**Kick-off: arched garden pergola with fabric canopy**

Our garden-centre customers want a free-standing sun shelter for a dining table, delivered in cartons and put up at home. We plan 10,000 a year.

**Space**
- Shaded area at least 2.8 x 2.1 m. Everything stays within 4.0 x 3.5 m on plan and 2.8 m high.
- Two opposite ends stay open, each with a passage 2.5 m wide and 1.9 m high.
- The other two sides get fabric shade against low sun, which comes from one side at a time. Its lower edge must adjust over at least 1.1 m.

**Use**
- One person adjusts the shade without tools, with no more than 50 N on any catch. It stays where it is set, wet or dry.
- The fabric comes off without tools before storms, snow and winter.

**Loads**
- Wind of 40 km/h with the fabric on.
- 500 N spread over the roof; no snow.
- A 130 N hand push on the middle of a shade's lower edge.
- It lives outdoors in sun and rain.

**Delivery and erection**
- No packed piece longer than 2.0 m; 90 kg in all.
- Two people assemble the frame with one hand tool.
- Feet are set by eye: the shade must still work with posts 10 mm out of their spacing.
- Each foot takes two anchors, either M8 expansion screws in paving or ground nails in lawn.

**Maker**
We are a general outdoor-furniture manufacturer, with machining, fabrication and finishing in house, and outside suppliers for castings, extrusions, timber, textiles, plastics, rubber, pressings and standard hardware.

**Design reasoning**

## What the wind does to a light shelter

At 40 km/h (11.1 m/s) the wind pressure is 0.5 x 1.25 x 11.1² = 77 Pa.

- **Sideways:** with both shades at mid-height, each shows 2.33 x 1.24 m. At a drag factor of 1.2 that is 270 N a side, 540 N in all, or 135 N a post.
- **Upwards:** the roof covers 3.13 x 2.33 m, so lift is about 560 N. I take 600 N, or 300 N at each lower edge. That is only the vertical share: the lifted cloth, an arc 0.26 m high, pulls over the eaves with about 600 x 3.13 / (8 x 0.26) = 900 N, less friction and stretch.
- **At the feet:** side force and lift together exceed the weight's hold by about 100 N at each windward foot. The anchors are essential.

## Decisions

**1. Four braced posts under a shallow gable.** Guy ropes at 45° would reach about 2 m beyond the posts and break the 4.0 x 3.5 m limit. Two knee braces at each post stiffen both directions within the plan. The roof slopes 11°. At 25° the ridge would stand near 2.95 m, over the height limit; a flat roof would hold water.

**2. One sheet for roof and both shades.** A fixed roof with two separate curtains needs 3.19 m of cloth plus two drops of 1.81 m, or 6.8 m. One sheet that slides over the roof needs 5.7 m and leaves no surplus to roll up. Lowering one side raises the other, which suits sun from one side. The price is that both sides can't be low together, and that the sheet can't be tied to the rafters.

**3. Five rafters.** They lie 535 mm apart along the slope. Water stands once the cloth's sag cancels the slope, at about 525 x tan 11° / 4 = 26 mm between rafters. Fewer rafters would mean longer spans, and sag grows with the square of the span.

**4. Beams that divide, in thin tube.** The arches, eave bars and rafters are 3,048 to 3,570 mm long, so each divides at its middle. All are 25 x 50 x 1 mm S235 tube: about 29 m, or 33 kg. A 1.5 mm wall would add 16 kg and take the 78 kg estimate past 90 kg. A folded 3 mm steel channel joins each pair of halves with six screws.

**5. Posts that telescope.** A single 2,140 mm post is too long to pack. The lower tube is 80 x 80 x 1 mm and the upper 60 x 60 x 1.5 mm, overlapping by 160 mm. An internal connector between equal tubes would need a third length of steel; here the upper tube does that job. A polypropylene sleeve fills the gap. Steel spacers in it carry the clamp of four M6 screws, because plastic under steady load would creep and let them loosen.

**6. Arch and eave bar at one level.** Stacked beams would leave only the lower one on the post. I notch each by 25.5 mm, so both sit on the post's welded top plate and each takes two long screws. The braces meet the beams well inboard of the notches. With the feet taken as hinges, the post head sees 135 N x 2.14 m = 289 Nm. That falls to about 220 Nm at the brace screw in the arch. The tube there, less its nut hole, has a section modulus of about 1,530 mm³: 144 MPa of 235.

**7. Shade bars on upright guides.** Cords would leave the lower edge free to swing. Pins in holes 50 mm apart could leave almost 50 mm of slack in the sheet. Each bar therefore rides on two 16 mm guide tubes and locks at any height. The 1,280 mm between the guide holders, less the 150 mm slider, gives 1,130 mm of travel. Each slider's plug can move 6 mm in or out of the bar, to follow badly spaced posts. It can also rock by 0.6°, which covers the 0.3° that a post leans with its foot 10 mm out.

**8. Two cams and two rubber pads for each lock.** Each slider has two nylon levers, one above the other, whose cams press EPDM pads onto the guide. They shut 15° past centre, so the pads' reaction keeps them closed. The clamp is an estimated 197 N a pad. With friction of 0.7 on the pad and 0.25 on the bore, a bar holds 4 x 197 x 0.95 = 749 N dry. Wet, a single pad on each slider would hold only about 177 N a bar against 300 N of lift; two hold 2 x 177 = 354 N, still short of the cloth's 900 N.

The levers stand 106 mm apart, so that their handles never meet, and this makes the slider 150 mm long. Its bore is reamed parallel: with draft from the middle it would stand 0.5 mm clear behind each pad, and the nylon would bend away from the cam. Each handle reaches 50 mm from its rivet, because at 38 mm tight parts would take up to 56 N to shut.

**9. A bar sized for the lowest position.** Fully lowered, a shade catches 390 N, half of it at the bar. With 300 N of lift the resultant is 358 N, and over 2,380 mm between guides that bends the bar by 358 x 2.38 / 8 = 107 Nm. The 22 x 2 mm tube sees 185 MPa of 235. The bar also divides for packing. Its 17 x 3 mm spigot sees 268 MPa, so that piece is S355. At the cloth's full 900 N the moment is 274 Nm and both yield: the bar must grow, or straps over the roof must take the lift.

**10. Straps that peel open.** Six webbing straps hold the cloth to each bar, with hook tape on the root and loop tape on the tail. At 900 N of pull each strap carries 150 N, a load to test the tapes at.

## Making 10,000 a year

- **Straight tubes:** sawn, drilled and powder coated. One millimetre of wall is a single pitch of M6, so threads in tubes are rivet nuts, countersunk to lie flush. Notches are milled.
- **Arches:** three straight tubes mitred and TIG-welded into each half.
- **Braces:** bent to a 45 mm radius, then drilled on their straight ends.
- **Base plates, top plates, splice channels:** press tools, with M6 threads tapped in 3 or 4 mm sheet.
- **Column spacers:** cold headed, with chamfers and a knurl.
- **Sleeves, caps, holders, sliders, levers:** injection moulded in UV-stabilised grades, with 0.55° of draft. The sliders' bores are then reamed.
- **Pads:** moulded rubber.
- **Canopy:** three panels cut from the roll, hemmed and joined by felled seams.
- **Bought:** 128 M6 button-head screws in three lengths, 48 rivet nuts, 8 washers, 8 lever rivets, 2 snap buttons, hook and loop tape.

Where a screw crosses a beam or brace, a steel spacer fixed in the tube stops the thin walls from crushing.

## Putting it up

1. Join the halves of the arches, eave bars and rafters over their channels.
2. Screw the base plates into the lower columns; add sleeves and upper columns and screw the joints.
3. Lay on the eave bars, then the arches, and screw both down.
4. Fit the eight braces, then the five rafters.
5. Screw on the lower guide holders. Join each shade bar, fit its sliders and guides, stand the guides in the holders, and cap them with the upper holders.
6. Anchor the feet, then lay the canopy over and close its straps round the bars.
7. Tension the cloth and shut the levers.

## Check against the brief

| Target | Verdict |
| --- | --- |
| Shade 2.8 x 2.1 m | Met: 3.13 x 2.33 m |
| Within 4.0 x 3.5 x 2.8 m | Met: 3.57 x 3.15 x 2.54 m |
| Passage 2.5 x 1.9 m | Met: about 2.15 m high at its edges, under the braces |
| 1.1 m of adjustment | Met: 1,130 mm, but the two sides move in opposition |
| One person, no tools | Open: the bar slides if pushed at its middle; the short sliders bind if it is pushed at one end. It needs a grip at the middle, which isn't in the model yet |
| 50 N on a catch | To be tested on the tightest fit: up to 56 / 1.33 = 42 N there, and otherwise an estimated 26 to 34 N |
| Stays set, wet or dry | Missed by the sum: an estimated 354 N of hold wet and 749 N dry, against 900 N. Roof straps or stronger catches must come first, then tests, dry and wet, on the loosest fit |
| Fabric off without tools | Met: twelve straps |
| Strength at 40 km/h | Missed in shade bar, spigot and eave bar at the cloth's full pull: its 900 N inward bends the eave bar by 900 x 2.53 / 8 = 285 Nm, 222 MPa of 235 before the downward pull is added. Straps over the roof would relieve all three; the arch has margin and is to be tested |
| 500 N on the roof | To be tested: at most 115 Nm at the crown, 61 MPa in plain tube, but the crown's butt joint loads thin walls locally |
| 130 N hand push | Met: 130 x 2.38 / 4 = 77 Nm, 194 of 355 MPa in the spigot and 134 of 235 in the tube |
| Pieces under 2.0 m | Met: an arch half, about 1.81 m |
| 90 kg | Met by estimate, 78 kg; to be weighed |
| Two people, one tool | Met: one 4 mm hexagon key for every frame screw |
| Posts 10 mm out | Met: 12 mm either way |
| Two anchors a foot | Met: 9 mm holes; the nails' hold in lawn at 100 N of pull is to be tested |
| Outdoors in sun and rain | Not shown: steel is coated or zinc-plated and plastics are UV-stabilised, but rust inside the tubes, the cloth's ageing and its wet sag are to be tested |

Nobody may hang on the rafters or beam tips. Someone will, and the thin walls, the notches over the posts and the middle joints aren't sized for an adult's weight: each post therefore carries a lasting warning at eye level, screen-printed in outdoor ink on the coated upper column, 1.55 m up on the side that faces the passage. The instructions repeat it. The hazard stays open: 80 kg at a rafter's middle gives 785 x 2.53 / 4 = 496 Nm, 265 MPa of 235, so the beams need a stronger section within the 90 kg. The guides have only 1 mm of end play, which a long run of tolerances can use up: add that run up before release, and shorten the guides to suit.

design.py (build123d, millimetres) builds the pieces and their assembly, and ends with product, the parts list, where each made piece names the folder of its shop programs. Its other words: bodies: what moves as one, the first standing still; joins: how the copies of a body hold; joints: a tree, each at 0 in the pose drawn; after: joints that move first; holds_by: the pair that keeps a setting, or hand, or load; flexible: thin and springy; stops: copies that meet at the end of a range; couples: gears, screws, belts and cables; order: each copy with the way it comes from, and how far; show: about six seconds of the product at work; stands: false if it is held, hung or bolted down; mounted: what a wall, door or bench holds; set: formed after fitting; slings: cloth or cord fast to two bodies; carries: the load of its use; yearly: how many are made in a year; spec: the ratings, loads, sizes and flows of such a product. Part 1 of 2:

FILE: design.py
"""Arched garden pergola: a flat-packed steel tube frame under one canopy with two sliding side shades."""
from math import cos, radians, sin, sqrt, tan

from build123d import *


# Frame
SPAN, DEPTH = 3100, 2530  # post centres, across the arch and along the eave
POST_H = 2140
ARCH_L, EAVE_L, RAFTER_L = 3570, 3048, 3150  # over the tips
SLOPE = 11
KNEE, CROWN = 45, 100  # the slope starts this far from the post's centre, and ends this far from the middle
RAFTER_PITCH = 535  # along the slope
WALL, TUBE_R = 1, 2  # wall and corner of the frame's tubes
BEAM_W, BEAM_H, TIP = 25, 50, 45  # beam tube, and the angle of its tips
NOTCH_W, NOTCH_D = BEAM_W + 1.2, BEAM_H / 2 + 0.5  # halving joint over each post

# Posts
LOWER_W, LOWER_L, UPPER_W = 80, 1215, 60
BASE_W, BASE_T, BASE_R = 125, 3, 10
ANCHOR_D, ANCHOR_PITCH = 9, 98  # for M8 expansion screws or ground nails, two a foot
UPPER_WALL = 1.5  # the braces pull on it
TAB_W, TAB_H, TAB_R, TAB_SCREW = 28, 35, 6, 21  # raised tabs inside the column
TAB_BEND, TAB_GAP, TAB_PLAY = 2.5, 4, 0.3
TAB_SEAT_D, TAB_SEAT_H = 14, TAB_BEND  # a flat embossed seat keeps the column's wall clear of the tab's bend
PLATE_T, PLATE_HOLE, HEAD_SCREW = 4, 5, 21  # post top plate, its vent and its threads
UPPER_LAP, LEDGE_T, LEDGE_W = 160, 3, 52  # the upper column stands on the sleeve's ledge
SLEEVE_W, STRIP_W = 68, 20
SLEEVE_PLAY = 0.4  # a side, inside and outside: 0.3 over the powder coat
BOSS_ROOT, BOSS_TOP = 19, 16  # the sleeve's bosses are cones, which lead into the lower column
COLUMN_SPACER_D, SPACER_LEAD, SPACER_GRIP = 13, 1, 0.1  # knurled steel spacer in each boss, its chamfers and its press fit
RIB_W, RIBS, RIB_LEAD = 2.5, (-27, -12, 12, 27), 10
FLANGE_W, FLANGE_H, FLANGE_LAND = 84, 7, 2
JOINT_SCREWS = (25, 135)  # below the lower column's rim

# Braces
BRACE_W, BRACE_H, BRACE_R = 25, 15, 45
BRACE_WALL = 1.2
BRACE_REACH, BRACE_LEG, BRACE_HOLE = 285, 100, 50  # corner to bend, bend to end, end to screw

# Splices and tip caps
SPLICE_L, SPLICE_T, SPLICE_FLANGE, SPLICE_BEND = 150, 3, 21, 1.5
SPLICE_H = BEAM_H - 2 * WALL - 1  # slides into a beam tube at the low end of its tolerance
SPLICE_X, SPLICE_Z, SPLICE_UNDER = 45, 11, 60  # screws
CAP_T = 2.5
CAP_END, CAP_WALL, CAP_PLAY = 48, 2.6, 0.3  # the skirt ends square, well past the tube's lower lip, so it can't tip out
CAP_RIB, CAP_RIB_PITCH, CAP_GRIP = 2.5, 14, 0.04  # ribs that are tight in the bore
TONGUE_W, TONGUE_L, TONGUE_GAP = 7, 18, 2
BARB_W, BARB_L, BARB_H, BARB_HOLE_D = 3, 3, 0.8, 5  # the cap snaps into a hole in its tube
DRAIN_X = 40  # the hole under each tip also drains the beam

# Side shades
GUIDE_D, GUIDE_OFF = 16, 75  # the guide stands this far from the post's centre
GUIDE_RUN = 1280  # between the mouths of the holders; the bars stand halfway
HOLDER_W, HOLDER_H, HOLDER_NOSE = 25, 60, 11.5
HOLDER_SCREW = HOLDER_H - HOLDER_W / 2
HOLDER_WALL, SOCKET_L, RECESS_D = 2.5, 38, 15
WEEP_D, WEEP_X = 3, 6.4  # drains the socket
BAR_Z, BAR_D = 992, 22
GUIDE_WALL, BAR_WALL = 1.5, 2
GUIDE_PLAY, END_PLAY = 0.6, 1  # across, in sliders and sockets, and lengthwise, for the guides
BAR_FLOAT = 6  # each plug slides this far in or out of the bar, to follow the spacing of the posts
BUTTON_D, BUTTON_X, BUTTON_STAND = 6, 40, 4
SPIGOT_D, SPIGOT_WALL, SPIGOT_L = 17, 3, 160
CATCH_H, CATCH_PITCH = 44, 106  # each slider has two catches, so far apart that their handles never meet
SLIDER_D, SLIDER_H, RIM_D, RIM_H, NECK_L = 22, CATCH_PITCH + CATCH_H, 25, 3, 22
PLUG_D, PLUG_L, PLUG_BORE, PLUG_FLOOR = BAR_D - 2 * BAR_WALL - 0.5, 46, 11, 10.5  # in the bar's end
RIDGE_H, RIDGE_PITCH, RIDGE_COUNT = 0.5, 5, 7  # on the plug
SLIT_W, SLIT_L, GRIP_D, GRIP_COUNT = 3, 25, BAR_D - 2 * BAR_WALL + 0.1, 3  # the ridges on its slit end spring against the bore, and slip at about 15 N
LUG_W, LUG_R, PIVOT, RIVET_D = 19.5, 5, 19.5, 4  # the lever's lugs and rivet
PAD_W, PAD_T, PAD_HEAD, PAD_LIP = 14, 6, 1.5, 2.5  # pad of 80 Shore A rubber between cam and guide
PAD_ROOM = 2  # under its head the pad is this much narrower on each side, so that the rubber can bulge in the window
PAD_BITE = 1  # the shut cam squeezes each face by about this much; the pad is drawn free
CAM_R, CAM_THROW, CAM_OVER = 5.5, 2, 15  # it shuts 15 degrees past centre
LEVER_W, LEVER_T, LEVER_R, LEVER_ROOT, LEVER_TIP = PAD_W - 0.4, 4, 45, 22, 41  # curved handle, and the angles from its rest on the rim to its ends
LEVER_OPEN, LEVER_STOPS = 130, (184, 180.55)  # the guide is free; the upper handle meets the guide, and the lower one the slider

# Canopy: in use it sags onto ridge and eaves; it is drawn in flat planes, on the four sloping rafters
CLOTH_W, CLOTH_T, CLOTH_R, CLOTH_Z = 2330, 0.5, 10, 966
DROP, SEAM = 30, 15  # the felled seam lies this far below the fold, and is this wide
HEM, FOOT_HEM, TUCK = 20, 125, 12  # long edges and ends are turned inward twice and stitched
HEM_R, TUCK_R = 2.5 * CLOTH_T, 1.5 * CLOTH_T  # the folds are drawn before they are stitched flat
LOOP_W, LOOP_T, LOOP_PITCH, LOOP_COUNT = 25, 1.5, 440, 6  # webbing straps round the bar
LOOP_ROOT, LOOP_LAP, LOOP_SLANT, LOOP_R = 95, 50, 30, 10
PATCH_T = 1  # a hook patch and a loop patch cover each strap's lap; each is this thick when shut

# Fasteners: M6 screws ISO 7380, flush blind rivet nuts, spacers and washers
M6, CLEAR_D = 6, 7
SHORT, MEDIUM, LONG = 16, 30, 65
NUT_HOLE, NUT_HEAD = 9.2, 10.2  # 9.04 once coated; the head lies in a countersink
SPACER_D, SPACER_WALL, SPACER_HOLE = 9, 1.2, 9.2  # a screw that crosses a tube clamps through a steel spacer that is fixed in it
WASHER_D, WASHER_T = 12, 1.6  # ISO 7089, on the plastic holders
DRAFT = 0.55  # of the mouldings

# Sizes that follow
TAB_FACE = LOWER_W / 2 - WALL - TAB_PLAY - TAB_SEAT_H
TAB_ROOT = TAB_FACE + TAB_BEND
RIM_Z = BASE_T + LOWER_L
UPPER_Z = RIM_Z - UPPER_LAP
BEAM_Z = POST_H + BEAM_H / 2
SLOPE_L = (SPAN / 2 - KNEE - CROWN) / cos(radians(SLOPE))
CROWN_Z = BEAM_Z + SLOPE_L * sin(radians(SLOPE))
RAFTER_SEATS = [SLOPE_L + CROWN / cos(radians(SLOPE)) - n * RAFTER_PITCH for n in (1, 2)]
ARCH_TIP, EAVE_TIP, RAFTER_TIP = [BEAM_H / 2 + CAP_T - out / 2 for out in (ARCH_L - SPAN, EAVE_L - DEPTH, RAFTER_L - DEPTH)]
BRACE_X = (UPPER_W + BRACE_H) / 2
BRACE_SCREW = BRACE_REACH + BRACE_LEG - BRACE_HOLE
BEAM_SPACER, BRACE_SPACER = BEAM_H - WALL, BRACE_H - BRACE_WALL
COLUMN_SPACER = (LOWER_W - UPPER_W) / 2 - WALL - SLEEVE_PLAY  # the screw springs the lower column's wall in by the play; the wall is drawn flat
RECESS_X = UPPER_W / 2 + BEAM_H  # from the post's centre: the holders take the beams' screw
GUIDE_LOW, GUIDE_HIGH = BAR_Z - GUIDE_RUN / 2, BAR_Z + GUIDE_RUN / 2
GUIDE_L = GUIDE_RUN + 2 * SOCKET_L - END_PLAY
GUIDE_BORE = GUIDE_D + GUIDE_PLAY
BAR_L = DEPTH / 2 - GUIDE_OFF - NECK_L - BAR_FLOAT
SPIGOT_Z = BAR_WALL - (BAR_D - SPIGOT_D) / 2  # the plug weld draws it against the wall
SIDE_Y = BAR_D / 2 + LOOP_T + CLOTH_T / 2 + 2 * HEM_R  # a side panel, from the bar's axis
ROOF_X = SPAN / 2 + SIDE_Y + 2 * TUCK_R + CLOTH_T
PANEL_W = CLOTH_W - 2 * HEM_R - CLOTH_T  # between the hems' folds
RIDGE_Z = CROWN_Z + CROWN * tan(radians(SLOPE)) + (1.5 * BEAM_H + CLOTH_T / 2 + 2 * HEM_R) / cos(radians(SLOPE))
FOLD_Z = RIDGE_Z - ROOF_X * tan(radians(SLOPE))
SEAM_Z, FOOT_Z = FOLD_Z - DROP, CLOTH_Z + HEM_R + CLOTH_T / 2
ROOF_HEM = (CLOTH_R, ROOF_X / cos(radians(SLOPE)) - CLOTH_R)  # from ridge to eave: the hems stop at the folds
SIDE_HEM = (FOOT_Z + FOOT_HEM + 2, SEAM_Z - 2)
ON_FLOOR = (Align.CENTER, Align.CENTER, Align.MIN)
HANGING = (Align.CENTER, Align.CENTER, Align.MAX)
UP, DOWN = (0, 0, 1), (0, 0, -1)


def seat(point, outward):
    """Where a screw or a nut bears: z points out of the face."""
    return Plane(point, z_dir=outward).location


def brace_corner(slope):
    """Where the centre lines of a brace's two ends meet, in the post's frame."""
    drop = (BEAM_H + BRACE_H) / 2 / cos(radians(slope))
    return Pos(BRACE_X, 0, BEAM_Z + (BRACE_X - KNEE) * tan(radians(slope)) - drop)


def brace_screws(slope):
    """The screws at a brace's foot and head, in the brace's frame."""
    return [seat((BRACE_H / 2, 0, -BRACE_SCREW), (1, 0, 0)), Rot(Y=-slope) * seat((BRACE_SCREW, 0, -BRACE_H / 2), DOWN)]


def brace_nuts(slope):
    """The nuts under these screws, in the post's frame."""
    return [brace_corner(slope) * s * Pos(Z=-BRACE_H) for s in brace_screws(slope)]


def joint_seats(width):
    return [seat((s * width / 2, 0, RIM_Z - drop), (s, 0, 0)) for s in (1, -1) for drop in JOINT_SCREWS]


def splice_seats(hand, end):
    """The screws in a beam half that ends at x = end: two on the side hand * y, one underneath."""
    side = [seat((end - SPLICE_X, hand * BEAM_W / 2, s * SPLICE_Z), (0, hand, 0)) for s in (1, -1)]
    return side + [seat((end - SPLICE_UNDER, 0, -BEAM_H / 2), DOWN)]


def upper_nuts(hand):
    """Rivet nuts of an upper column: x runs along the arch, and the eave bar toward hand * y."""
    eave_side = [brace_nuts(0)[0], seat((UPPER_W / 2, 0, GUIDE_HIGH + HOLDER_SCREW), (1, 0, 0))]
    return joint_seats(UPPER_W) + [brace_nuts(SLOPE)[0]] + [Rot(Z=90 * hand) * n for n in eave_side]


# Seats of the screws and rivet nuts, each in its piece's frame
ON_SLOPE = Pos(KNEE, 0, BEAM_Z) * Rot(Y=-SLOPE)
LOWER_NUT = seat((LOWER_W / 2, 0, GUIDE_LOW - HOLDER_SCREW), (1, 0, 0))
LOWER_SEATS = [Rot(Z=90) * s for s in joint_seats(LOWER_W)]
SPLICE_SEATS = splice_seats(1, 0) + [Rot(Z=180) * s for s in splice_seats(-1, 0)]
SLEEVE_SEATS = [Pos(Z=-RIM_Z) * s for s in joint_seats(UPPER_W + 2 * COLUMN_SPACER)]
TOP = Pos(Z=BEAM_H / 2)
BASE_SEATS = [seat((0, s * LOWER_W / 2, TAB_SCREW), (0, s, 0)) for s in (1, -1)]
HEAD_SEATS = [Pos(s * HEAD_SCREW, 0, BEAM_H / 2) for s in (1, -1)]
PLATE_SEATS = [Rot(Z=turn) * Pos(HEAD_SCREW, 0, PLATE_T) for turn in range(0, 360, 90)]
BAR_HOLE, SPIGOT_HOLE = seat((BUTTON_X, 0, -BAR_D / 2), DOWN), seat((SPIGOT_L / 2 + BUTTON_X, 0, -SPIGOT_D / 2), DOWN)
DRAIN = Pos(DRAIN_X, 0, -BEAM_H / 2) * Rot(X=180)
CAP_LEAN = Rot(Y=-DRAFT)  # a cap lies tilted by its draft, so that its upper ribs bear on the tube from end to end
TAB_SEAT = seat((0, TAB_FACE + TAB_SEAT_H, TAB_SCREW), (0, 1, 0))
CHANNEL_SEATS = [s * Pos(Z=-WALL) for s in SPLICE_SEATS] + [Pos(Z=WALL - BEAM_H / 2 + SPLICE_H)]
EAVE_NUT = Pos(Z=-BEAM_Z) * brace_nuts(0)[1]
SLOPE_NUTS = [ON_SLOPE.inverse() * brace_nuts(SLOPE)[1]] + [Pos(x, 0, BEAM_H / 2) for x in RAFTER_SEATS]


def holes(diameter, seats, depth=2 * WALL):
    """Drills the part that is being built at each seat."""
    with Locations(*seats):
        Cylinder(diameter / 2, depth, align=HANGING, mode=Mode.SUBTRACT)


def spacer_holes(seats, across):
    """The spacer passes the near wall of a tube and stands on the far one."""
    holes(CLEAR_D, seats, across)
    holes(SPACER_HOLE, seats)


def nut_holes(seats):
    """Countersunk, so that the rivet nut lies flush and what is screwed on bears on the tube's face."""
    with Locations(*seats):
        CounterSinkHole(NUT_HOLE / 2, NUT_HEAD / 2, 2 * WALL, 90)


def mitre(x, angle):
    """A cut across the x axis; its angle moves the top edge toward +x."""
    return Plane(Pos(X=x) * Rot(Y=90 + angle))


def column(width, wall, bottom, top):
    with BuildPart() as tube:
        with BuildSketch(Plane.XY.offset(bottom)):
            RectangleRounded(width, width, TUBE_R)
            RectangleRounded(width - 2 * wall, width - 2 * wall, TUBE_R - wall, mode=Mode.SUBTRACT)
        extrude(amount=top - bottom)
    return tube.part


def beam(start, end, start_cut=0, end_cut=0):
    """Beam tube along x."""
    with BuildPart() as tube:
        with BuildSketch(Plane.YZ.offset(start - BEAM_H)):
            RectangleRounded(BEAM_W, BEAM_H, TUBE_R)
            RectangleRounded(BEAM_W - 2 * WALL, BEAM_H - 2 * WALL, TUBE_R - WALL, mode=Mode.SUBTRACT)
        extrude(amount=end - start + 2 * BEAM_H)
        split(bisect_by=mitre(start, start_cut), keep=Keep.TOP)
        split(bisect_by=mitre(end, end_cut), keep=Keep.BOTTOM)
    return tube.part


def round_tube(diameter, wall, length):
    """Round tube along x."""
    with BuildPart() as tube:
        with BuildSketch(Plane.YZ):
            Circle(diameter / 2)
            Circle(diameter / 2 - wall, mode=Mode.SUBTRACT)
        extrude(amount=length)
    return tube.part


def barb():
    """Catch of a cap that enters a tube along x: it stands through the bore, at z = 0, into a hole."""
    with BuildPart() as catch:
        with BuildSketch(Plane.XZ):
            Polygon((-BARB_L / 2, -1), (BARB_L, -1), (0.5 - BARB_L / 2, BARB_H), (-BARB_L / 2, BARB_H), align=None)
        extrude(amount=BARB_W / 2, both=True)
    return catch.part


def make_base():
    """Foot plate with two tabs lanced from its middle; the screws clamp the column's walls onto their embossed, tapped seats."""
    with BuildPart() as tab:
        with BuildSketch(Plane.YZ):
            with BuildLine():
                corner = TAB_FACE - BASE_T / 2
                FilletPolyline((BASE_W / 2, BASE_T / 2), (corner, BASE_T / 2), (corner, TAB_H), radius=TAB_BEND + BASE_T / 2)
            trace(line_width=BASE_T)
        extrude(amount=TAB_W / 2, both=True)
        fillet(tab.edges().group_by(Axis.Z)[-1].filter_by(Axis.Y), TAB_R)
        for depth, mode in ((0, Mode.ADD), (BASE_T, Mode.SUBTRACT)):
            with Locations(TAB_SEAT * Pos(Z=-depth)):
                Cone(TAB_SEAT_D / 2 + TAB_SEAT_H, TAB_SEAT_D / 2, TAB_SEAT_H, align=HANGING, mode=mode)
        holes(M6, [TAB_SEAT], BASE_T)
    with BuildPart() as base:
        with BuildSketch():
            RectangleRounded(BASE_W, BASE_W, BASE_R)
            with GridLocations(ANCHOR_PITCH, ANCHOR_PITCH, 2, 2):
                Circle(ANCHOR_D / 2, mode=Mode.SUBTRACT)
            Rectangle(TAB_W + TAB_GAP, 2 * TAB_ROOT, mode=Mode.SUBTRACT)
            with GridLocations(TAB_W + TAB_GAP, 0, 2, 1):
                SlotOverall(2 * TAB_ROOT + TAB_GAP, TAB_GAP, rotation=90, mode=Mode.SUBTRACT)
        extrude(amount=BASE_T)
        add([tab.part, Rot(Z=180) * tab.part])
    return base.part


def make_lower_column():
    with BuildPart() as post:
        add(column(LOWER_W, WALL, BASE_T, RIM_Z))
        holes(CLEAR_D, BASE_SEATS + LOWER_SEATS)
        nut_holes([LOWER_NUT])
    return post.part


def make_upper_column(hand):
    with BuildPart() as post:
        add(column(UPPER_W, UPPER_WALL, UPPER_Z, POST_H - PLATE_T))
        nut_holes(upper_nuts(hand))
    return post.part


def make_top_plate():
    with BuildPart() as plate:
        with BuildSketch():
            RectangleRounded(UPPER_W, UPPER_W, TUBE_R)
            Circle(PLATE_HOLE / 2, mode=Mode.SUBTRACT)
        extrude(amount=PLATE_T)
        holes(M6, PLATE_SEATS, PLATE_T)
    return plate.part


def sleeve_cross(width, top):
    """A cross through the middles of the sleeve's faces: it narrows from the foot up, to this width at the top."""
    height = top + UPPER_LAP + LEDGE_T
    with BuildPart() as cross:
        with BuildSketch(Plane.XY.offset(top - height)):
            for turn in (0, 90):
                Rectangle(width + 2 * height * tan(radians(DRAFT)), STRIP_W, rotation=turn)
        extrude(amount=height, taper=DRAFT)
    return cross.part


def make_sleeve():
    """Ribbed bush between the columns; the screws clamp both columns onto the steel spacers in its bosses.
    The middles of its bore hold the upper column at the top, and its corners at the bottom, on the ledge."""
    outer, foot, waist = LOWER_W / 2 - WALL - SLEEVE_PLAY, -UPPER_LAP - LEDGE_T, -JOINT_SCREWS[0]
    bore = UPPER_W + 2 * SLEEVE_PLAY
    with BuildPart() as rib:
        with BuildSketch(Plane.XZ):
            Polygon((SLEEVE_W / 2, foot), (outer, foot + RIB_LEAD), (outer, 0), (SLEEVE_W / 2, 0), align=None)
        extrude(amount=RIB_W / 2, both=True)
    with BuildPart() as sleeve:
        for z, width in ((0, FLANGE_W), (FLANGE_LAND, FLANGE_W), (FLANGE_H, SLEEVE_W - 2)):
            with BuildSketch(Plane.XY.offset(z)):
                RectangleRounded(width, width, TUBE_R)
        loft(ruled=True)
        with BuildSketch():
            RectangleRounded(SLEEVE_W, SLEEVE_W, TUBE_R)
        extrude(amount=foot)
        add([Rot(Z=turn) * Pos(Y=y) * rib.part for turn in range(0, 360, 90) for y in RIBS])
        with Locations(*[s * Pos(Z=-SPACER_LEAD) for s in SLEEVE_SEATS]):
            Cone(BOSS_ROOT / 2, BOSS_TOP / 2, outer - SPACER_LEAD - SLEEVE_W / 2, align=HANGING)
        with BuildSketch(Plane.XY.offset(-UPPER_LAP)):
            RectangleRounded(bore, bore, 1)
        extrude(amount=UPPER_LAP + FLANGE_H, taper=-DRAFT, mode=Mode.SUBTRACT)
        add(sleeve_cross(SLEEVE_W - 3.5, 0))
        add(sleeve_cross(bore, waist), mode=Mode.SUBTRACT)
        with BuildSketch(Plane.XY.offset(waist)):
            Rectangle(bore, bore)
        extrude(amount=-waist, taper=-3, mode=Mode.SUBTRACT)  # lead-in
        with Locations((0, 0, foot)):
            Box(LEDGE_W, LEDGE_W, LEDGE_T, align=ON_FLOOR, mode=Mode.SUBTRACT)
        holes(COLUMN_SPACER_D - SPACER_GRIP, SLEEVE_SEATS, COLUMN_SPACER)
    return sleeve.part


def make_eave_half(hand):
    with BuildPart() as bar:
        add(beam(EAVE_TIP, DEPTH / 2, start_cut=-TIP))
        with Locations((0, 0, BEAM_H / 2)):
            Box(NOTCH_W, 2 * BEAM_W, NOTCH_D, align=HANGING, mode=Mode.SUBTRACT)
        spacer_holes(HEAD_SEATS, BEAM_H)
        holes(BARB_HOLE_D, [Pos(X=EAVE_TIP) * DRAIN])
        nut_holes([EAVE_NUT])
        holes(CLEAR_D, splice_seats(hand, DEPTH / 2))
    return bar.part


def make_rafter_half(hand):
    with BuildPart() as bar:
        add(beam(RAFTER_TIP, DEPTH / 2, start_cut=-TIP))
        spacer_holes([TOP], BEAM_H)
        holes(BARB_HOLE_D, [Pos(X=RAFTER_TIP) * DRAIN])
        holes(CLEAR_D, splice_seats(hand, DEPTH / 2))
    return bar.part


def make_arch_tail():
    with BuildPart() as bar:
        add(beam(ARCH_TIP, KNEE, -TIP, -SLOPE / 2))
        with Locations((0, 0, -BEAM_H / 2)):
            Box(NOTCH_W, 2 * BEAM_W, NOTCH_D, align=ON_FLOOR, mode=Mode.SUBTRACT)
        spacer_holes(HEAD_SEATS, BEAM_H)
        holes(BARB_HOLE_D, [Pos(X=ARCH_TIP) * DRAIN])
    return bar.part


def make_arch_slope():
    """Tail, slope and crown are mitred and welded into half an arch."""
    with BuildPart() as bar:
        add(beam(0, SLOPE_L, SLOPE / 2, SLOPE / 2))
        nut_holes(SLOPE_NUTS)
    return bar.part


def make_arch_crown(hand):
    with BuildPart() as bar:
        add(beam(-CROWN, 0, start_cut=-SLOPE / 2))
        holes(CLEAR_D, splice_seats(hand, 0) + [TOP])  # half a hole for the ridge rafter's screw
    return bar.part

def make_splice():
    """Channel inside each beam's joint: it lies on the tube's floor, with its web against the wall at +y."""
    web, lip = (BEAM_W - SPLICE_T) / 2 - WALL, BEAM_W / 2 - WALL - SPLICE_FLANGE
    low = WALL - (BEAM_H - SPLICE_T) / 2
    high = low + SPLICE_H - SPLICE_T
    with BuildPart() as channel:
        with BuildSketch(Plane.YZ):
            with BuildLine():
                FilletPolyline((lip, high), (web, high), (web, low), (lip, low), radius=SPLICE_BEND + SPLICE_T / 2)
            trace(line_width=SPLICE_T)
        extrude(amount=SPLICE_L / 2, both=True)
        holes(M6, CHANNEL_SEATS, SPLICE_T)
    return channel.part


def cap_window():
    """Notch in the cap's lip, in line with the barb's back; the tube drains through it."""
    with BuildPart() as window:
        with BuildSketch(Plane.YZ.offset(DRAIN_X - BARB_L / 2 - 0.2)), Locations((0, WALL + 2 * CAP_PLAY - BEAM_H / 2)):
            Rectangle(BARB_W, BARB_W, align=(Align.CENTER, Align.MAX))
        extrude(amount=-TONGUE_L, taper=-DRAFT)
    return window.part

def make_tip_cap():
    """Plug for a slanted tip: a long skirt with ribs above and below, a flange, and a barb on a tongue underneath."""
    lean, length = BEAM_H * tan(radians(DRAFT)), CAP_END + BEAM_H / 2
    width, height = BEAM_W - 2 * WALL - CAP_PLAY, BEAM_H - 2 * WALL + 2 * lean
    start = Plane((-BEAM_H / 2, 0, -lean / 2), x_dir=(0, 1, 0), z_dir=(1, 0, 0))
    with BuildPart() as cap:
        with BuildSketch(start):
            RectangleRounded(width, height - 2 * CAP_PLAY, TUBE_R + 1)
        extrude(amount=length, taper=DRAFT)
        with BuildSketch(start), GridLocations(CAP_RIB_PITCH, 0, 2, 1):
            Rectangle(CAP_RIB, height + 2 * CAP_GRIP)
        extrude(amount=length - 2, taper=DRAFT)
        with BuildSketch(start):
            RectangleRounded(width - 2 * CAP_WALL, height - 2 * (CAP_PLAY + CAP_WALL), 0.5)
        extrude(amount=length, taper=-DRAFT, mode=Mode.SUBTRACT)
        split(bisect_by=mitre(0, DRAFT - TIP), keep=Keep.TOP)
        for x, less in ((0, 0), (-CAP_T, 0.1)):
            with BuildSketch(mitre(x, DRAFT - TIP)):
                RectangleRounded((BEAM_H - less) / cos(radians(TIP)), BEAM_W - less, TUBE_R)
        loft(ruled=True)
        with BuildSketch(Plane.YZ.offset(CAP_END)), Locations((0, WALL - BEAM_H / 2)), GridLocations(TONGUE_W + TONGUE_GAP, 0, 2, 1):
            Rectangle(TONGUE_GAP, 3 * CAP_WALL)
        extrude(amount=-TONGUE_L, taper=DRAFT, mode=Mode.SUBTRACT)
        add(CAP_LEAN.inverse() * DRAIN * Pos(Z=-WALL) * barb())
        add(cap_window(), mode=Mode.SUBTRACT)
    return cap.part


def make_brace(slope):
    """Knee brace from a post to a beam that rises at this angle."""
    down, along = Vector(0, -1), Vector(cos(radians(slope)), sin(radians(slope)))
    end = BRACE_REACH + BRACE_LEG
    with BuildPart() as brace:
        with BuildLine(Plane.XZ):
            FilletPolyline(*[(p.X, p.Y) for p in (down * end, down * BRACE_REACH, along * BRACE_REACH, along * end)], radius=BRACE_R)
        with BuildSketch(Plane.XY.offset(-end)):
            RectangleRounded(BRACE_H, BRACE_W, TUBE_R)
            RectangleRounded(BRACE_H - 2 * BRACE_WALL, BRACE_W - 2 * BRACE_WALL, TUBE_R - BRACE_WALL, mode=Mode.SUBTRACT)
        sweep()
        spacer_holes(brace_screws(slope), BRACE_H)
    return brace.part


def make_holder(post):
    """Socket for a guide's end on a post of this width: back at x = 0, mouth at z = 0."""
    reach, recess = GUIDE_OFF - post / 2, RECESS_X - post / 2
    depth, radius = reach + HOLDER_NOSE, HOLDER_W / 2
    with BuildSketch(Plane.YZ) as back:
        with Locations((0, HOLDER_SCREW)):
            Circle(radius)
            Rectangle(HOLDER_W, HOLDER_SCREW, align=(Align.CENTER, Align.MAX))
    with BuildPart() as hollow:
        with BuildSketch(Plane.YZ):
            offset(back.sketch_local, -HOLDER_WALL)
        extrude(amount=recess - HOLDER_WALL, taper=DRAFT)
        with Locations((reach, 0, 0)):
            Cylinder(HOLDER_NOSE - 0.3, SOCKET_L + HOLDER_WALL, rotation=(0, -DRAFT, 0), align=ON_FLOOR, mode=Mode.SUBTRACT)
        with BuildSketch(Plane.YZ), Locations((0, HOLDER_SCREW)):
            Circle(M6 / 2 + HOLDER_WALL)
            Rectangle(HOLDER_WALL, HOLDER_SCREW - SOCKET_L, align=(Align.CENTER, Align.MAX))
        extrude(amount=recess, taper=-DRAFT, mode=Mode.SUBTRACT)  # the screw's boss and its rib reach the post
    with BuildPart() as holder:
        extrude(back.sketch, depth, taper=DRAFT)
        nose = holder.faces().sort_by(Axis.X)[-1]
        fillet(nose.edges().sort_by(Axis.Z)[1:], HOLDER_NOSE)
        add(hollow.part, mode=Mode.SUBTRACT)
        with BuildSketch(Plane.XY.offset(SOCKET_L)), Locations((reach, 0)):
            Circle(GUIDE_BORE / 2)
        extrude(amount=-SOCKET_L, taper=-DRAFT, mode=Mode.SUBTRACT)
        with BuildSketch(Plane.YZ.offset(recess)), Locations((0, HOLDER_SCREW)):
            Circle(RECESS_D / 2)
        extrude(amount=depth - recess, taper=-DRAFT, mode=Mode.SUBTRACT)
        with BuildSketch(Plane.YZ.offset(recess)), Locations((0, HOLDER_SCREW)):
            Circle(M6 / 2 + 0.2)
        extrude(amount=-recess, taper=-DRAFT, mode=Mode.SUBTRACT)
        holes(WEEP_D, [seat((reach + WEEP_X, 0, SOCKET_L), DOWN)], HOLDER_SCREW - SOCKET_L)
    return holder.part


def make_guide():
    return round_tube(GUIDE_D, GUIDE_WALL, GUIDE_L)


def make_shade_tube():
    """Half of a shade bar; the hole under the joint takes the snap button and drains it or, in the other half, takes a plug weld."""
    with BuildPart() as tube:
        add(round_tube(BAR_D, BAR_WALL, BAR_L))
        holes(BUTTON_D + 0.5, [BAR_HOLE], BAR_D / 2)
    return tube.part


def make_spigot():
    with BuildPart() as tube:
        add(round_tube(SPIGOT_D, SPIGOT_WALL, SPIGOT_L))
        holes(BUTTON_D + 0.3, [SPIGOT_HOLE], SPIGOT_D / 2)
    return tube.part


def make_slider():
    """Guide along z, slit and ridged plug along x, lugs for the two cam levers toward +y."""
    top, end, plug = SLIDER_H / 2, NECK_L + PLUG_L, PLUG_D / 2
    lug, rim = CATCH_H / 2 - RIM_H - 1, (CATCH_PITCH - CATCH_H) / 2  # the upper handle lies on an inner rim
    catches = [s * CATCH_PITCH / 2 for s in (1, -1)]
    crests = [(end - (n + 1) * RIDGE_PITCH, GRIP_D / 2 if n < GRIP_COUNT else plug) for n in range(RIDGE_COUNT)]
    ridges = [p for x, r in crests for p in ((x + 2, plug - RIDGE_H), (x, r), (x - 2, r))]
    shoulder = [(NECK_L, plug), (NECK_L, BAR_D / 2), (NECK_L - 2, BAR_D / 2), (NECK_L - 3, plug)]
    with BuildPart() as lugs:
        with BuildSketch(Plane.YZ):
            Polygon((0, lug), (0, -lug), (PIVOT, 0.5 - LUG_R), (PIVOT, LUG_R - 0.5), align=None)
            with Locations((PIVOT, 0)):
                Circle(LUG_R)
        extrude(amount=LUG_W, both=True)
        with BuildSketch(Plane.XZ):
            Rectangle(LUG_W + 0.4, CATCH_H)
        extrude(amount=-PIVOT - LUG_R, taper=DRAFT, mode=Mode.INTERSECT)
        with BuildSketch(Plane.XZ):
            Rectangle(PAD_W + 0.1, CATCH_H)
        extrude(amount=-PIVOT - LUG_R, taper=-DRAFT, mode=Mode.SUBTRACT)
    with BuildPart() as slider:
        with BuildSketch(Plane.XZ):
            Polygon((0, 0), (SLIDER_D / 2, 0), (SLIDER_D / 2, rim - 0.5), (RIM_D / 2, rim), (RIM_D / 2, rim + RIM_H), (SLIDER_D / 2, rim + RIM_H + 0.5),
                    (SLIDER_D / 2, top - RIM_H - 0.5), (RIM_D / 2, top - RIM_H), (RIM_D / 2, top), (0, top), align=None)
            mirror(about=Plane.XZ)
        revolve(axis=Axis.Z)
        with BuildSketch():
            Polygon((0, 0), (end, 0), (end, plug - 2 * RIDGE_H), *ridges, *shoulder, (0, plug), align=None)
        revolve(axis=Axis.X)
        add([Pos(Z=z) * lugs.part for z in catches])
        with BuildSketch(Plane.XZ), GridLocations(0, CATCH_PITCH, 1, 2):
            Rectangle(PAD_W + 0.1, PAD_W + 0.1)
        extrude(amount=-SLIDER_D, taper=-DRAFT, mode=Mode.SUBTRACT)  # windows for the pads
        with BuildSketch():
            Circle(GUIDE_BORE / 2)
        extrude(amount=top, both=True, mode=Mode.SUBTRACT)  # reamed parallel, so that it backs the guide behind both pads
        with BuildSketch(Plane.YZ.offset(end)):
            Circle(PLUG_BORE / 2)
        extrude(amount=PLUG_FLOOR - end, taper=DRAFT, mode=Mode.SUBTRACT)
        with BuildSketch(Plane.YZ.offset(end)):
            Rectangle(SLIT_W, BAR_D)
        extrude(amount=-SLIT_L, taper=DRAFT, mode=Mode.SUBTRACT)
        with Locations(*[(0, PIVOT, z) for z in catches]):
            Cylinder(RIVET_D / 2 + 0.05, 2 * LUG_W, rotation=(0, 90, 0), mode=Mode.SUBTRACT)
    return slider.part


def make_lever():
    """Cam lever about z, shut: the cam points to -x, and the handle lies on the slider's rim below it."""
    centre = (RIM_D / 2 - PIVOT + LEVER_T / 2 + LEVER_R, (RIM_H - CATCH_H) / 2)
    with BuildPart() as lever:
        with BuildSketch():
            with PolarLocations(CAM_THROW, 1, 180 - CAM_OVER):
                Circle(CAM_R)
        extrude(amount=LEVER_W / 2, both=True, taper=DRAFT)
        with BuildSketch():
            SlotArc(CenterArc(centre, LEVER_R, 180 - LEVER_ROOT, LEVER_ROOT + LEVER_TIP, mode=Mode.PRIVATE), LEVER_T)
        extrude(amount=LEVER_W / 2, both=True, taper=DRAFT)
        Cylinder(RIVET_D / 2 + 0.1, LEVER_W, mode=Mode.SUBTRACT)
    return lever.part


def make_pad():
    """Brake pad: its saddle fits the guide, and its head guides it between the lugs and keeps it from dropping through the window."""
    with BuildPart() as pad:
        with BuildSketch(Plane.XY.offset(PAD_T - PAD_HEAD)):
            Rectangle(PAD_W, PAD_W + 2 * PAD_LIP)
        extrude(amount=PAD_HEAD)
        with BuildSketch(Plane.XY.offset(PAD_T - PAD_HEAD)):
            Rectangle(PAD_W - 2 * PAD_ROOM, PAD_W)
        extrude(amount=-PAD_T - 1, taper=DRAFT)
        with Locations((0, 0, -GUIDE_D / 2)):
            Cylinder(GUIDE_D / 2, 2 * PAD_W, rotation=(90, 0, 0), mode=Mode.SUBTRACT)
    return pad.part


def hem(width, length):
    """An edge along x at y = 0, of cloth that lies toward +y: it is turned under, toward -z, and its raw edge is tucked in."""
    with BuildPart() as edge:
        with BuildSketch(Plane.YZ):
            with BuildLine():
                fold = JernArc((0, 0), (-1, 0), HEM_R, 180)
                back = PolarLine(fold @ 1, width, 0)
                tuck = JernArc(back @ 1, (1, 0), TUCK_R, 180)
                PolarLine(tuck @ 1, TUCK, 180)
            trace(line_width=CLOTH_T)
        extrude(amount=length / 2, both=True)
    return edge.part


def long_hems(face, start, end):
    """Both long edges of a flat stretch of the canopy: it runs along the face's x, and z points outward."""
    return [face * Pos(X=(start + end) / 2) * Rot(Z=turn) * Pos(Y=-PANEL_W / 2) * hem(HEM, end - start) for turn in (0, 180)]


def make_roof_panel():
    """Middle of the canopy; below each eave its end is folded into the side panel's, as a felled seam."""
    with BuildPart() as panel:
        with BuildSketch(Plane.XZ):
            with BuildLine():
                FilletPolyline((-ROOF_X, SEAM_Z), (-ROOF_X, FOLD_Z), (0, RIDGE_Z), (ROOF_X, FOLD_Z), (ROOF_X, SEAM_Z), radius=CLOTH_R + CLOTH_T / 2)
                for s in (1, -1):
                    fold = JernArc((s * ROOF_X, SEAM_Z), (0, -1), TUCK_R, -s * 180)
                    PolarLine(fold @ 1, TUCK, 90)
            trace(line_width=CLOTH_T)
        extrude(amount=PANEL_W / 2, both=True)
        for turn in (0, 180):
            add(long_hems(Pos(Z=RIDGE_Z) * Rot(Z=turn) * Rot(Y=SLOPE), *ROOF_HEM))
    return panel.part


def make_side_panel():
    """Hanging end of the canopy, in its eave's frame."""
    with BuildPart() as panel:
        with BuildSketch(Plane.YZ):
            with BuildLine():
                drop = Line((SIDE_Y, FOOT_Z), (SIDE_Y, SEAM_Z + SEAM))
                fold = JernArc(drop @ 1, (0, 1), TUCK_R, -180)
                PolarLine(fold @ 1, TUCK, -90)
            trace(line_width=CLOTH_T)
        extrude(amount=PANEL_W / 2, both=True)
        add(long_hems(Plane((0, SIDE_Y, 0), x_dir=UP, z_dir=(0, 1, 0)).location, *SIDE_HEM))
        add(Plane((0, SIDE_Y, FOOT_Z), x_dir=(-1, 0, 0), z_dir=(0, 1, 0)).location * hem(FOOT_HEM, PANEL_W))
    return panel.part


def loop_slant():
    """The straight run of a strap from the bar back to its root."""
    r, slant = (BAR_D + LOOP_T) / 2, radians(LOOP_SLANT)
    return (r * (1 + cos(slant)) - LOOP_T - 2 * PATCH_T - LOOP_R * (1 - cos(slant))) / sin(slant)


def patch_seat(layer):
    """Where the hook patch (layer 0, on the strap's root) or the loop patch (1, on its tail) begins, from the bar's axis."""
    slant = radians(LOOP_SLANT)
    return Pos(0, BAR_D / 2 - (layer + 0.5) * PATCH_T, ((BAR_D + LOOP_T) / 2 + LOOP_R) * sin(slant) + loop_slant() * cos(slant))


def make_loop():
    """Webbing strap: its root is box-stitched to the hem at +y, and its tail goes round the bar (along x).
    Both patches are sewn to the face that touches the bar, so the tail's loops shut on the root's hooks, and peel open by hand."""
    r = (BAR_D + LOOP_T) / 2
    with BuildPart() as loop:
        with BuildSketch(Plane.YZ):
            with BuildLine():
                root = Line((r, LOOP_ROOT), (r, 0))
                wrap = JernArc(root @ 1, (0, -1), r, -180 - LOOP_SLANT)
                slant = PolarLine(wrap @ 1, loop_slant(), 90 - LOOP_SLANT)
                bend = JernArc(slant @ 1, slant % 1, LOOP_R, LOOP_SLANT)
                PolarLine(bend @ 1, LOOP_LAP, 90)
            trace(line_width=LOOP_T)
        extrude(amount=LOOP_W / 2, both=True)
    return loop.part


def make_patch():
    """A length of sew-on hook tape or loop tape, as wide as the strap."""
    with BuildPart() as patch:
        Box(LOOP_W, PATCH_T, LOOP_LAP, align=ON_FLOOR)
    return patch.part


def make_spacer(length):
    """It hangs below the face that the screw's head bears on."""
    with BuildPart() as spacer:
        Cylinder(SPACER_D / 2, length, align=HANGING)
        Hole(SPACER_D / 2 - SPACER_WALL)
    return spacer.part


def make_column_spacer():
    """It is pressed into its boss to stand midway in the play, and its chamfers lead both columns past it.
    It is drawn as the screw has driven it home, onto the upper column's face and rivet nut."""
    with BuildPart() as spacer:
        Cylinder(COLUMN_SPACER_D / 2, COLUMN_SPACER, align=HANGING)
        chamfer(spacer.edges().filter_by(GeomType.CIRCLE), SPACER_LEAD)
        Hole(CLEAR_D / 2)
    return spacer.part


def make_washer():
    with BuildPart() as washer:
        Cylinder(WASHER_D / 2, WASHER_T, align=ON_FLOOR)
        Hole(6.4 / 2)
    return washer.part


def make_screw(length):
    """ISO 7380 button head screw M6, for a 4 mm hexagon key."""
    with BuildPart() as screw:
        with BuildSketch(Plane.XZ):
            with BuildLine():
                Polyline((2.4, 3.3), (0, 3.3), (0, -length), (2.4, -length), (M6 / 2, 0.6 - length), (M6 / 2, 0), (5.25, 0), (5.25, 0.5))
                RadiusArc((5.25, 0.5), (2.4, 3.3), -5.6)
            make_face()
        revolve(axis=Axis.Z)
        with BuildSketch(Plane.XY.offset(3.3)):
            RegularPolygon(2, 6, major_radius=False)
        extrude(amount=-2.1, mode=Mode.SUBTRACT)
    return screw.part


def make_rivet_nut():
    """Blind rivet nut M6 with a small countersunk head, without the collar that folds out behind the wall"""
    with BuildPart() as nut:
        Cone(8.9 / 2, NUT_HEAD / 2, (NUT_HEAD - 8.9) / 2, align=HANGING)
        Cylinder(8.9 / 2, 13.9, align=HANGING)
        Hole(M6 / 2)
        Cylinder(7.2 / 2, 2 * 7.4, mode=Mode.SUBTRACT)  # the neck that folds
    return nut.part


def make_rivet():
    """Semi-tubular rivet 4 x 22, as set: its hollow tip is rolled over."""
    r, grip = RIVET_D / 2, LUG_W / 2 + 0.05
    with BuildPart() as rivet:
        with BuildSketch(Plane.XZ):
            with BuildLine():
                Polyline((0, grip + 1.4), (0, 0.8 - grip), (1.35, 0.1 - grip), (1.35, -grip - 0.7), (3, -grip - 0.7), (3, -grip),
                         (r, -grip), (r, grip), (3.75, grip), (3.75, grip + 0.3))
                TangentArc((0, grip + 1.4), (3.75, grip + 0.3), tangent=(1, 0))
            make_face()
        revolve(axis=Axis.Z)
    return rivet.part


def make_button():
    """Snap button for the spigot, with its button toward +z."""
    z = sqrt((SPIGOT_D - 2 * SPIGOT_WALL) ** 2 - BUTTON_D ** 2) / 2 - 0.3  # the leaf's edges bear on the bore
    with BuildPart() as button:
        with BuildSketch(Plane.XZ):
            with BuildLine():
                FilletPolyline((5, z), (-5, z), (-32.75, 2.4), (-32.75, -2.4), (-5, -z), (5, -z), radius=1.8)
            trace(line_width=0.5)
        extrude(amount=BUTTON_D / 2, both=True)
        with Locations((0, 0, z)):
            Cylinder(BUTTON_D / 2, SPIGOT_D / 2 + BUTTON_STAND - z, align=ON_FLOOR)
        fillet(button.faces().sort_by(Axis.Z)[-1].edges(), 2.4)
    return button.part


# Places. The corners are numbered front left, back right, front right, back left; x runs inward along the arch or the eave.
CORNERS = [(-1, -1), (1, 1), (1, -1), (-1, 1)]
ARCHWARD = [Pos(x * SPAN / 2, y * DEPTH / 2) * Rot(Z=90 + 90 * x) for x, y in CORNERS]
EAVEWARD = [Pos(x * SPAN / 2, y * DEPTH / 2) * Rot(Z=-90 * y) for x, y in CORNERS]
SLEEVES = [p * Pos(Z=RIM_Z) for p in ARCHWARD]
HALF = Rot(Z=180)
ARCHES = [turn * Pos(0, -DEPTH / 2, CROWN_Z) for turn in (Pos(), HALF)]
SIDES = [turn * Pos(X=-SPAN / 2) * Rot(Z=90) for turn in (Pos(), HALF)]  # left and right: y points outward
EAVES = [side * Pos(Z=BEAM_Z) * HALF for side in SIDES]
RAFTERS = [turn * Pos(X=-SPAN / 2) * ON_SLOPE * Pos(x, 0, BEAM_H) * Rot(Z=90) for turn in (Pos(), HALF) for x in RAFTER_SEATS]
RAFTERS += [Pos(Z=CROWN_Z + BEAM_H) * Rot(Z=90)]
SPLICES = ARCHES + EAVES + RAFTERS
TAILS = [p * Pos(Z=BEAM_Z) for p in ARCHWARD]
EAVE_HALVES = [p * Pos(Z=BEAM_Z) for p in EAVEWARD]
RAFTER_HALVES = [p * turn * Pos(X=-DEPTH / 2) for turn in (Pos(), HALF) for p in RAFTERS]
CAPS = [p * Pos(X=x) for halves, x in ((TAILS, ARCH_TIP), (EAVE_HALVES, EAVE_TIP), (RAFTER_HALVES, RAFTER_TIP)) for p in halves]
ARCH_BRACES = [p * brace_corner(SLOPE) for p in ARCHWARD]
EAVE_BRACES = [p * brace_corner(0) for p in EAVEWARD]
UPPER_HOLDERS = [p * Pos(UPPER_W / 2, 0, GUIDE_HIGH) for p in EAVEWARD]
LOWER_HOLDERS = [p * Pos(LOWER_W / 2, 0, GUIDE_LOW) * Rot(X=180) for p in EAVEWARD]
BARS = [side * Pos(Z=BAR_Z) for side in SIDES]
SLIDERS = [p * Pos(GUIDE_OFF, 0, BAR_Z) * Rot(X=90 - 90 * x * y) for p, (x, y) in zip(EAVEWARD, CORNERS)]
CATCHES = [Pos(Z=s * CATCH_PITCH / 2) * p for s in (1, -1) for p in SLIDERS]  # the upper ones, then the lower ones
LEVERS = [Plane((p * Pos(Y=PIVOT)).position, x_dir=(x, 0, 0), z_dir=(0, -x, 0)).location for p, (x, y) in zip(CATCHES, 2 * CORNERS)]
LOOPS = [bar * Pos(X=(n - (LOOP_COUNT - 1) / 2) * LOOP_PITCH) for bar in BARS for n in range(LOOP_COUNT)]

UPPERS = ["Upper column A-1", "Upper column A-2", "Upper column B-1", "Upper column B-2"]
EAVE_NAMES = ["Eave half B-1", "Eave half B-2", "Eave half A-2", "Eave half A-1"]
CROWNS = ["Arch crown A-1", "Arch crown A-2", "Arch crown B-1", "Arch crown B-2"]
NUTS = []  # each with the tube that it is set in

for i, (x, y) in enumerate(CORNERS):
    NUTS += [(f"Lower column-{i + 1}", EAVEWARD[i] * LOWER_NUT), (EAVE_NAMES[i], EAVE_HALVES[i] * EAVE_NUT)]
    NUTS += [(UPPERS[i], ARCHWARD[i] * n) for n in upper_nuts(x * y)]
    NUTS += [(f"Arch slope-{i + 1}", ARCHWARD[i] * ON_SLOPE * n) for n in SLOPE_NUTS]

RAFTER_NAMES = [f"Rafter half {hand}-{n}" for hand in "AB" for n in range(1, 6)]
BEAM_NAMES = [f"Arch tail-{n}" for n in (1, 2, 3, 4)] + EAVE_NAMES
SPACERS = {  # each with the tube that it is fixed in
    "Beam spacer": [(tube, p * s) for tube, p in zip(BEAM_NAMES, TAILS + EAVE_HALVES) for s in HEAD_SEATS] + [(tube, p * TOP) for tube, p in zip(RAFTER_NAMES, RAFTER_HALVES)],
    "Brace spacer": [(f"{kind} brace-{n}", p * s) for kind, braces, slope in (("Eave", EAVE_BRACES, 0), ("Arch", ARCH_BRACES, SLOPE))
                     for n, p in enumerate(braces, 1) for s in brace_screws(slope)],
}
COLUMN_SPACERS = [(f"Sleeve-{n}", p * s) for n, p in enumerate(SLEEVES, 1) for s in SLEEVE_SEATS]
INSERTS = {"Rivet nut": NUTS, "Column spacer": COLUMN_SPACERS, **SPACERS}
WASHERS = [p * seat((RECESS_X, 0, z), (1, 0, 0)) for z in (GUIDE_LOW - HOLDER_SCREW, GUIDE_HIGH + HOLDER_SCREW) for p in EAVEWARD]

SCREWS = {  # length and places
    **{f"base {i + 1}": (SHORT, [p * s for s in BASE_SEATS]) for i, p in enumerate(EAVEWARD)},
    **{f"splice {i + 1}": (SHORT, [p * s for s in SPLICE_SEATS]) for i, p in enumerate(SPLICES)},
    "columns": (MEDIUM, [p * s for p in EAVEWARD for s in LOWER_SEATS]),
    "braces": (MEDIUM, [p for _, p in SPACERS["Brace spacer"]]),
    "heads": (LONG, [p * s for p in TAILS + EAVE_HALVES for s in HEAD_SEATS]),
    "rafters": (LONG, [p * TOP for p in RAFTER_HALVES]),
    "lower holders": (LONG, [p * Pos(Z=WASHER_T) for p in WASHERS[:4]]),
    "upper holders": (LONG, [p * Pos(Z=WASHER_T) for p in WASHERS[4:]]),
}


def screws(length):
    """Job and place of each screw of this length."""
    return [(job, p) for job, (size, places) in SCREWS.items() if size == length for p in places]


def at(places, piece):
    return [place * piece for place in places]


if __name__ == "__main__":
    assembly = Compound(children=[
        *at(EAVEWARD, make_base()),  # Base plate
        *at(EAVEWARD, make_lower_column()),  # Lower column
        *at(SLEEVES, make_sleeve()),  # Sleeve
        *at([p for _, p in COLUMN_SPACERS], make_column_spacer()),  # Column spacer
        *at(ARCHWARD[:2], make_upper_column(1)),  # Upper column A
        *at(ARCHWARD[2:], make_upper_column(-1)),  # Upper column B
        *at([p * Pos(Z=POST_H - PLATE_T) for p in ARCHWARD], make_top_plate()),  # Top plate
        *at([EAVE_HALVES[3], EAVE_HALVES[2]], make_eave_half(1)),  # Eave half A
        *at(EAVE_HALVES[:2], make_eave_half(-1)),  # Eave half B
        *at(TAILS, make_arch_tail()),  # Arch tail
        *at([p * ON_SLOPE for p in ARCHWARD], make_arch_slope()),  # Arch slope
        *at(ARCHES, make_arch_crown(1)),  # Arch crown A
        *at([p * HALF for p in ARCHES], make_arch_crown(-1)),  # Arch crown B
        *at(RAFTER_HALVES[:5], make_rafter_half(1)),  # Rafter half A
        *at(RAFTER_HALVES[5:], make_rafter_half(-1)),  # Rafter half B
        *at(SPLICES, make_splice()),  # Splice channel
        *at([p * CAP_LEAN for p in CAPS], make_tip_cap()),  # Tip cap
        *at(EAVE_BRACES, make_brace(0)),  # Eave brace
        *at(ARCH_BRACES, make_brace(SLOPE)),  # Arch brace
        *at(UPPER_HOLDERS, make_holder(UPPER_W)),  # Upper holder
        *at(LOWER_HOLDERS, make_holder(LOWER_W)),  # Lower holder
        *at([p * Pos(GUIDE_OFF, 0, GUIDE_LOW - SOCKET_L + END_PLAY / 2) * Rot(Y=-90) for p in EAVEWARD], make_guide()),  # Guide tube
        *at([p * Pos(DEPTH / 2, 0, BAR_Z) * HALF for p in EAVEWARD], make_shade_tube()),  # Shade tube
        *at([bar * Pos(-SPIGOT_L / 2, 0, SPIGOT_Z) for bar in BARS], make_spigot()),  # Spigot
        *at([bar * Pos(BUTTON_X, 0, SPIGOT_Z) * Rot(X=180) for bar in BARS], make_button()),  # Snap button
        *at(SLIDERS, make_slider()),  # Slider
        *at([p * Pos(Y=GUIDE_D / 2 - PAD_BITE) * Rot(X=-90) for p in CATCHES], make_pad()),  # Brake pad
        *at(LEVERS, make_lever()),  # Cam lever
        *at(LEVERS, make_rivet()),  # Lever rivet
        make_roof_panel(),  # Roof panel-1
        *at(SIDES, make_side_panel()),  # Side panel
        *at(LOOPS, make_loop()),  # Bar loop
        *at([p * patch_seat(0) for p in LOOPS], make_patch()),  # Hook patch
        *at([p * patch_seat(1) for p in LOOPS], make_patch()),  # Loop patch
        *at([p for _, p in NUTS], make_rivet_nut()),  # Rivet nut
        *at([p for _, p in SPACERS["Beam spacer"]], make_spacer(BEAM_SPACER)),  # Beam spacer
        *at([p for _, p in SPACERS["Brace spacer"]], make_spacer(BRACE_SPACER)),  # Brace spacer
        *at(WASHERS, make_washer()),  # Washer
        *at([p for _, p in screws(SHORT)], make_screw(SHORT)),  # Screw M6x16
        *at([p for _, p in screws(MEDIUM)], make_screw(MEDIUM)),  # Screw M6x30
        *at([p for _, p in screws(LONG)], make_screw(LONG)),  # Screw M6x65
    ])


# Order of assembly
def names(piece, *numbers):
    return [f"{piece}-{n}" for n in numbers]


def put(copies, way=UP, travel=100):
    return {"put": copies, "from": list(way), "travel": travel}


def axis(place, direction=UP):
    """A direction of a place, in the product's frame."""
    return (place * Pos(direction)).position - place.position


def inserts(*tubes):
    """The factory fixes a tube's rivet nuts and spacers."""
    return [put([f"{piece}-{n}"], axis(p), BEAM_H + 5 if piece == "Beam spacer" else 20) for piece, places in INSERTS.items() for n, (host, p) in enumerate(places, 1) if host in tubes]


def drive(job):
    length = SCREWS[job][0]
    return [put([f"Screw M6x{length}-{n}"], axis(p), length + 5) for n, (which, p) in enumerate(screws(length), 1) if which == job]


def washers(first):
    return [put([f"Washer-{n}"], axis(WASHERS[n - 1]), 20) for n in range(first, first + 4)]


def loops(bar, piece="Bar loop"):
    return names(piece, *range((bar - 1) * LOOP_COUNT + 1, bar * LOOP_COUNT + 1))


def levers(*ends):
    """Numbers of the levers, pads and rivets at these corners: the upper ones, then the lower ones."""
    return [*ends, *[n + 4 for n in ends]]


def cap(n):
    return put([f"Tip cap-{n}"], axis(CAPS[n - 1], (-1, 0, 0)), 80)


def group(name, first, *steps):
    return {"group": name, "steps": [{"put": [first]}, *steps]}


def spliced(name, n, first, second):
    """Joins two halves over channel n."""
    way = axis(SPLICES[n - 1], (1, 0, 0))
    return group(name, first, put([f"Splice channel-{n}"], way), put([second], way), *drive(f"splice {n}"))


ALL = (1, 2, 3, 4)
PATCHES = {"Hook patch": "hook", "Loop patch": "loop"}
SHADES = {"left": (1, 1, 4), "right": (2, 2, 3)}  # the bar, and the corners at its welded and its buttoned half
order = []
for n, p, upper, eave, crown in zip(ALL, ARCHWARD, UPPERS, EAVE_NAMES, CROWNS):
    inward = axis(p, (1, 0, 0))
    order += [
        group(f"foot {n}", f"Base plate-{n}", put([f"Lower column-{n}"]), *inserts(f"Lower column-{n}"), *drive(f"base {n}")),
        group(f"sleeve {n}", f"Sleeve-{n}", *inserts(f"Sleeve-{n}")),
        group(f"column {n}", upper, put([f"Top plate-{n}"]), *inserts(upper)),
        group(f"eave half {n}", eave, *inserts(eave), cap(4 + n)),
        group(f"arch half {n}", f"Arch slope-{n}", put([f"Arch tail-{n}"], -inward), put([crown], inward), *inserts(f"Arch slope-{n}", f"Arch tail-{n}"), cap(n)),
        *[group(f"{kind} brace {n}", f"{kind} brace-{n}", *inserts(f"{kind} brace-{n}")) for kind in ("Eave", "Arch")],
        group(f"slider {n}", f"Slider-{n}", *[step for m in levers(n) for step in (
            put([f"Brake pad-{m}"], -inward), put([f"Cam lever-{m}"], -inward), put([f"Lever rivet-{m}"], axis(LEVERS[m - 1])))]),
    ]
for side, (b, *ends) in SHADES.items():
    along = axis(BARS[b - 1], (1, 0, 0))
    order += [group(f"{side} bar", f"Shade tube-{b}", put([f"Spigot-{b}"], along), put([f"Snap button-{b}"], along), put([f"Shade tube-{ends[1]}"], along),
                    *[put([f"@slider {n}"], axis(SLIDERS[n - 1], (-1, 0, 0))) for n in ends], put(names("Guide tube", *ends), UP, 800))]
for n in range(1, 6):
    order += [group(f"rafter half {hand}{n}", f"Rafter half {hand}-{n}", *inserts(f"Rafter half {hand}-{n}"), cap(first + n)) for hand, first in (("A", 8), ("B", 13))]
    order += [spliced(f"rafter {n}", 4 + n, f"@rafter half A{n}", f"@rafter half B{n}")]
order += [
    spliced("front arch", 1, "@arch half 1", "@arch half 3"), spliced("back arch", 2, "@arch half 2", "@arch half 4"),
    spliced("left eave", 3, "@eave half 4", "@eave half 1"), spliced("right eave", 4, "@eave half 3", "@eave half 2"),
    *[put([f"@foot {n}"]) for n in ALL], *[put([f"@sleeve {n}"], UP, 170) for n in ALL], *[put([f"@column {n}"], UP, 180) for n in ALL], *drive("columns"),
    *[put([f"@{name}"]) for name in ("left eave", "right eave", "front arch", "back arch")], *drive("heads"),
    *[put([f"@Eave brace {n}"], axis(p, (1, 0, -1))) for n, p in zip(ALL, EAVEWARD)],
    *[put([f"@Arch brace {n}"], axis(p, (1, 0, -1))) for n, p in zip(ALL, ARCHWARD)], *drive("braces"),
    *[put([f"@rafter {n}"]) for n in range(1, 6)], *drive("rafters"),
    # Each bar stands with its guides in the lower holders, and the upper holders cap them.
    *[put([f"Lower holder-{n}"], axis(p, (1, 0, 0))) for n, p in zip(ALL, EAVEWARD)], *washers(1), *drive("lower holders"),
    *[{"put": [f"@{side} bar"], "path": [[0, 0, SOCKET_L + 2], axis(SIDES[b - 1], (0, 150, 0))]} for side, (b, *_) in SHADES.items()],
    *[{"put": [f"Upper holder-{n}"], "path": [[0, 0, SOCKET_L], axis(p, (0, 100, 0))]} for n, p in zip(ALL, EAVEWARD)], *washers(5), *drive("upper holders"),
    # The canopy goes on last, and comes off without tools: its straps are wound round the bars and pressed shut.
    group("canopy", "Roof panel-1", put(names("Side panel", 1, 2), (0, 1, 0), CLOTH_W + 20), *[put(loops(b), axis(SIDES[b - 1], (0, -1, 0))) for b in (1, 2)],
          *[put(loops(b, patch), (0, 1, 0), 2 * LOOP_W) for patch in PATCHES for b in (1, 2)]),
    {"put": ["@canopy"], "in_place": "wound"},
]
